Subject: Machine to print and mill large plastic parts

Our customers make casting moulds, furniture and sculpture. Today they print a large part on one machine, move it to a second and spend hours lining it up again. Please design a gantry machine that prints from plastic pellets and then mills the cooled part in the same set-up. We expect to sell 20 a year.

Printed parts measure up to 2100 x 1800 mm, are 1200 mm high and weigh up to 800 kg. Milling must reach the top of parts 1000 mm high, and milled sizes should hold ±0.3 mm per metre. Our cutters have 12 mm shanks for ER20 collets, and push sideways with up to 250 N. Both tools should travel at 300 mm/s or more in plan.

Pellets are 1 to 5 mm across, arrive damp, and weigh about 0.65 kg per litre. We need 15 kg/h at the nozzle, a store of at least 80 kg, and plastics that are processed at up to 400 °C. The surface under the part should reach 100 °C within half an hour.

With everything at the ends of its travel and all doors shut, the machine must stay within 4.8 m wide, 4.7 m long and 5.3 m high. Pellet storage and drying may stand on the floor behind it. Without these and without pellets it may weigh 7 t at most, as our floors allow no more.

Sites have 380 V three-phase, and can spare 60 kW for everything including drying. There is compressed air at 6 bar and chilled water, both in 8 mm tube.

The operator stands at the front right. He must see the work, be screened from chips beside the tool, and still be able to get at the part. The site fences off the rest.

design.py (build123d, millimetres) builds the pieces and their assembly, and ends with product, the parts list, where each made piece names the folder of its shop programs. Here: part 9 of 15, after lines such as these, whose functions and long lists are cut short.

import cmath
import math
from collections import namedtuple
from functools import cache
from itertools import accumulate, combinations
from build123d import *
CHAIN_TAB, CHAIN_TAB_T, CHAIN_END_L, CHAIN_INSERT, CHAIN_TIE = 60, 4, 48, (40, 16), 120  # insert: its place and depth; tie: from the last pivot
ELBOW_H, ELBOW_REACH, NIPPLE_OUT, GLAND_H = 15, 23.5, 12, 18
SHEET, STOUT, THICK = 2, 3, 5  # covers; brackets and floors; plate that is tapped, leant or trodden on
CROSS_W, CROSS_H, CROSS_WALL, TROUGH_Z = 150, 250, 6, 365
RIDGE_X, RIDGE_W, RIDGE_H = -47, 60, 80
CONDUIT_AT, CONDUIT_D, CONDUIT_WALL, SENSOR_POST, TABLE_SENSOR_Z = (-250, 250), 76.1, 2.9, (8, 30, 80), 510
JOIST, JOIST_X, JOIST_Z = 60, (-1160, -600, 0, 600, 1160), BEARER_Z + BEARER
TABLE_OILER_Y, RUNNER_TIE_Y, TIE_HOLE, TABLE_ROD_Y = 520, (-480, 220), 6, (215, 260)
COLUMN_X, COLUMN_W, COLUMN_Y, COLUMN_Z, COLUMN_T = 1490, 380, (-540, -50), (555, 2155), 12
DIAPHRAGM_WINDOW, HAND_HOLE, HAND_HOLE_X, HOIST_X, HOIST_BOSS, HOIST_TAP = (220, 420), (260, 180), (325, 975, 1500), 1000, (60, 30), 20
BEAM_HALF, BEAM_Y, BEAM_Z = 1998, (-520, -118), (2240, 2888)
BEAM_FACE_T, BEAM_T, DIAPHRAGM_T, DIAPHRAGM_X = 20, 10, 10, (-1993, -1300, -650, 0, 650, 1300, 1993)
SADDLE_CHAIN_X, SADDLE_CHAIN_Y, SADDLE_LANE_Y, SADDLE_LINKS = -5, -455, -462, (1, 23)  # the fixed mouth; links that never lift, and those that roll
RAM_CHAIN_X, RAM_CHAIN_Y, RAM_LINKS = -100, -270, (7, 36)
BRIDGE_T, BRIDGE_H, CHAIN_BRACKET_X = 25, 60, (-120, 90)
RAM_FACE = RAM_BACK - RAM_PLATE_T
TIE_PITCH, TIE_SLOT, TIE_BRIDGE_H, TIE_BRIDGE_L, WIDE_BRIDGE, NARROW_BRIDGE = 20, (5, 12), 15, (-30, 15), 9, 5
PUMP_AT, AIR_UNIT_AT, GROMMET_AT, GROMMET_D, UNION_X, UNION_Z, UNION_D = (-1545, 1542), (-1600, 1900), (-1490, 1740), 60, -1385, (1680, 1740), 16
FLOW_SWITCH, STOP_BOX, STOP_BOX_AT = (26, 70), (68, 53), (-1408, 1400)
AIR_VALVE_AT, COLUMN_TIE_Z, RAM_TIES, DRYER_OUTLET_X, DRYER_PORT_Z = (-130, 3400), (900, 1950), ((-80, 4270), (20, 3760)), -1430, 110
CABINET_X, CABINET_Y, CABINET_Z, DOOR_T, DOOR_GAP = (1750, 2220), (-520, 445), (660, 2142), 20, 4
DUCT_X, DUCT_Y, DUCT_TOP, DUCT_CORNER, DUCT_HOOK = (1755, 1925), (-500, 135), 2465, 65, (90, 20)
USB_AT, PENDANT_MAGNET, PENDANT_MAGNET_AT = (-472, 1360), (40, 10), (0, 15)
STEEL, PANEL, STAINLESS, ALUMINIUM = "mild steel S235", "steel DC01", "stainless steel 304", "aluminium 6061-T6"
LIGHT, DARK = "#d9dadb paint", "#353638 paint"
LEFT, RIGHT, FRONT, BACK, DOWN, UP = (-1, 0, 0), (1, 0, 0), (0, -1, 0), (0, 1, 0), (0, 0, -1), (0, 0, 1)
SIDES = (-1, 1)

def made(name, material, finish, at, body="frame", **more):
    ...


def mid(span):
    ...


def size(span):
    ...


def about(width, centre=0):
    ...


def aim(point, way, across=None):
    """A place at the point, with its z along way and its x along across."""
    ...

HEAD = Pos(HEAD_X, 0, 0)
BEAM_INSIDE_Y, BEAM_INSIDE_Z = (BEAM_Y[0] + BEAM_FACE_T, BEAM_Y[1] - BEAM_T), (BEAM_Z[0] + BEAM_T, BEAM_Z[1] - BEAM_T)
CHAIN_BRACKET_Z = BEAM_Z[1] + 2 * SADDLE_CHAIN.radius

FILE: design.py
PUMP_HOLES, PUMP_OUTLETS = [(x, 0) for x in about(197)], [aim((x, 108 + NIPPLE_OUT, 60), BACK) for x in about(22, PUMP_AT[0] - GROMMET_AT[0])]
AIR_UNIT_HOLES, AIR_UNIT_PORTS = [(x, 35) for x in about(70)], [aim((s * (62 + NIPPLE_OUT), 0, 35), (s, 0, 0)) for s in SIDES]
AIR_VALVE_T, AIR_VALVE_HOLES = 18, [(x, 0) for x in about(48)]
AIR_VALVE_INLET, *AIR_VALVE_OUTLETS = [aim((x, s * (14 + NIPPLE_OUT), AIR_VALVE_T / 2), (0, s, 0)) for x, s in ((0, 1), (-9, -1), (9, -1))]
PUMP_SOCKET, AIR_UNIT_SOCKET, AIR_VALVE_SOCKET = aim((30, 118, 60), BACK), aim((-42, -22, 68), FRONT), aim((57, 36, 11), BACK)
UNION_MOUTH, BRUSH_MOUTH = aim((0, 0, -COLUMN_T - 16), DOWN), Pos(0, 0, 5 + NIPPLE_OUT)
FLOW_SOCKET, STOP_BOX_SOCKET = aim((0, FLOW_SWITCH[0] / 2 + 12, 45), BACK), aim((0, STOP_BOX[0] / 2 + 12, 30), BACK)
STOP_BOX_HOLES = [(x, 0) for x in about(STOP_BOX[0] + 16)]
SILL_Z = mid(BEAM_Z) - DIAPHRAGM_WINDOW[1] / 2

WIDE_BRIDGES = {**{f"left column {k}": aim((-COLUMN_X, COLUMN_Y[1] - COLUMN_T, z), FRONT) for k, z in enumerate(COLUMN_TIE_Z, 1)},
                "ram chain": aim((RAM_CHAIN_X - CHAIN_TAB - 30, RAM_CHAIN_Y, BEAM_Z[1]), UP, FRONT),
                "duct": aim((CABINET_X[0] + 115, DUCT_Y[1] + 85, CABINET_Z[1] - STOUT), DOWN), "ram 1": HEAD * aim((RAM_TIES[0][0], RAM_FACE, RAM_TIES[0][1]), FRONT)}
NARROW_BRIDGES = {**{f"beam {k}": aim((x - TIE_BRIDGE_L[0] - STOUT / 2, mid(BEAM_INSIDE_Y), SILL_Z), UP, FRONT) for k, x in enumerate(DIAPHRAGM_X[1:-1], 1)},
                  "saddle chain": aim((SADDLE_CHAIN_X + CHAIN_TAB + 30, SADDLE_LANE_Y, BEAM_Z[1]), UP, BACK),
                  **{f"right column {k}": aim((COLUMN_X, COLUMN_Y[1] - COLUMN_T, z), FRONT) for k, z in enumerate(COLUMN_TIE_Z, 1)},
                  "ridge": aim((RIDGE_X + TIE_BRIDGE_L[0], CONDUIT_AT[0], TROUGH_Z), DOWN, FRONT), "wall": aim((CABINET_X[1] - 130, CABINET_Y[0] + SHEET, USB_AT[1] + 170), BACK),
                  "ram 2": HEAD * aim((RAM_TIES[1][0], RAM_FACE, RAM_TIES[1][1]), FRONT), "joist": aim((-size(TIE_BRIDGE_L), TABLE_OILER_Y, JOIST_Z), DOWN, FRONT),
                  "bracket": HEAD * aim((CHAIN_BRACKET_X[0] + CHAIN_TIE, SADDLE_LANE_Y, CHAIN_BRACKET_Z), UP, BACK)}

TIE_BRIDGES = dict(zip(WIDE_BRIDGES, made("Wide tie bridge", STEEL, LIGHT, list(WIDE_BRIDGES.values()), ["frame"] * 4 + ["ram"])))
TIE_BRIDGES |= zip(NARROW_BRIDGES, made("Narrow tie bridge", STEEL, LIGHT, list(NARROW_BRIDGES.values()), ["frame"] * 10 + ["ram", "table", "saddle"]))
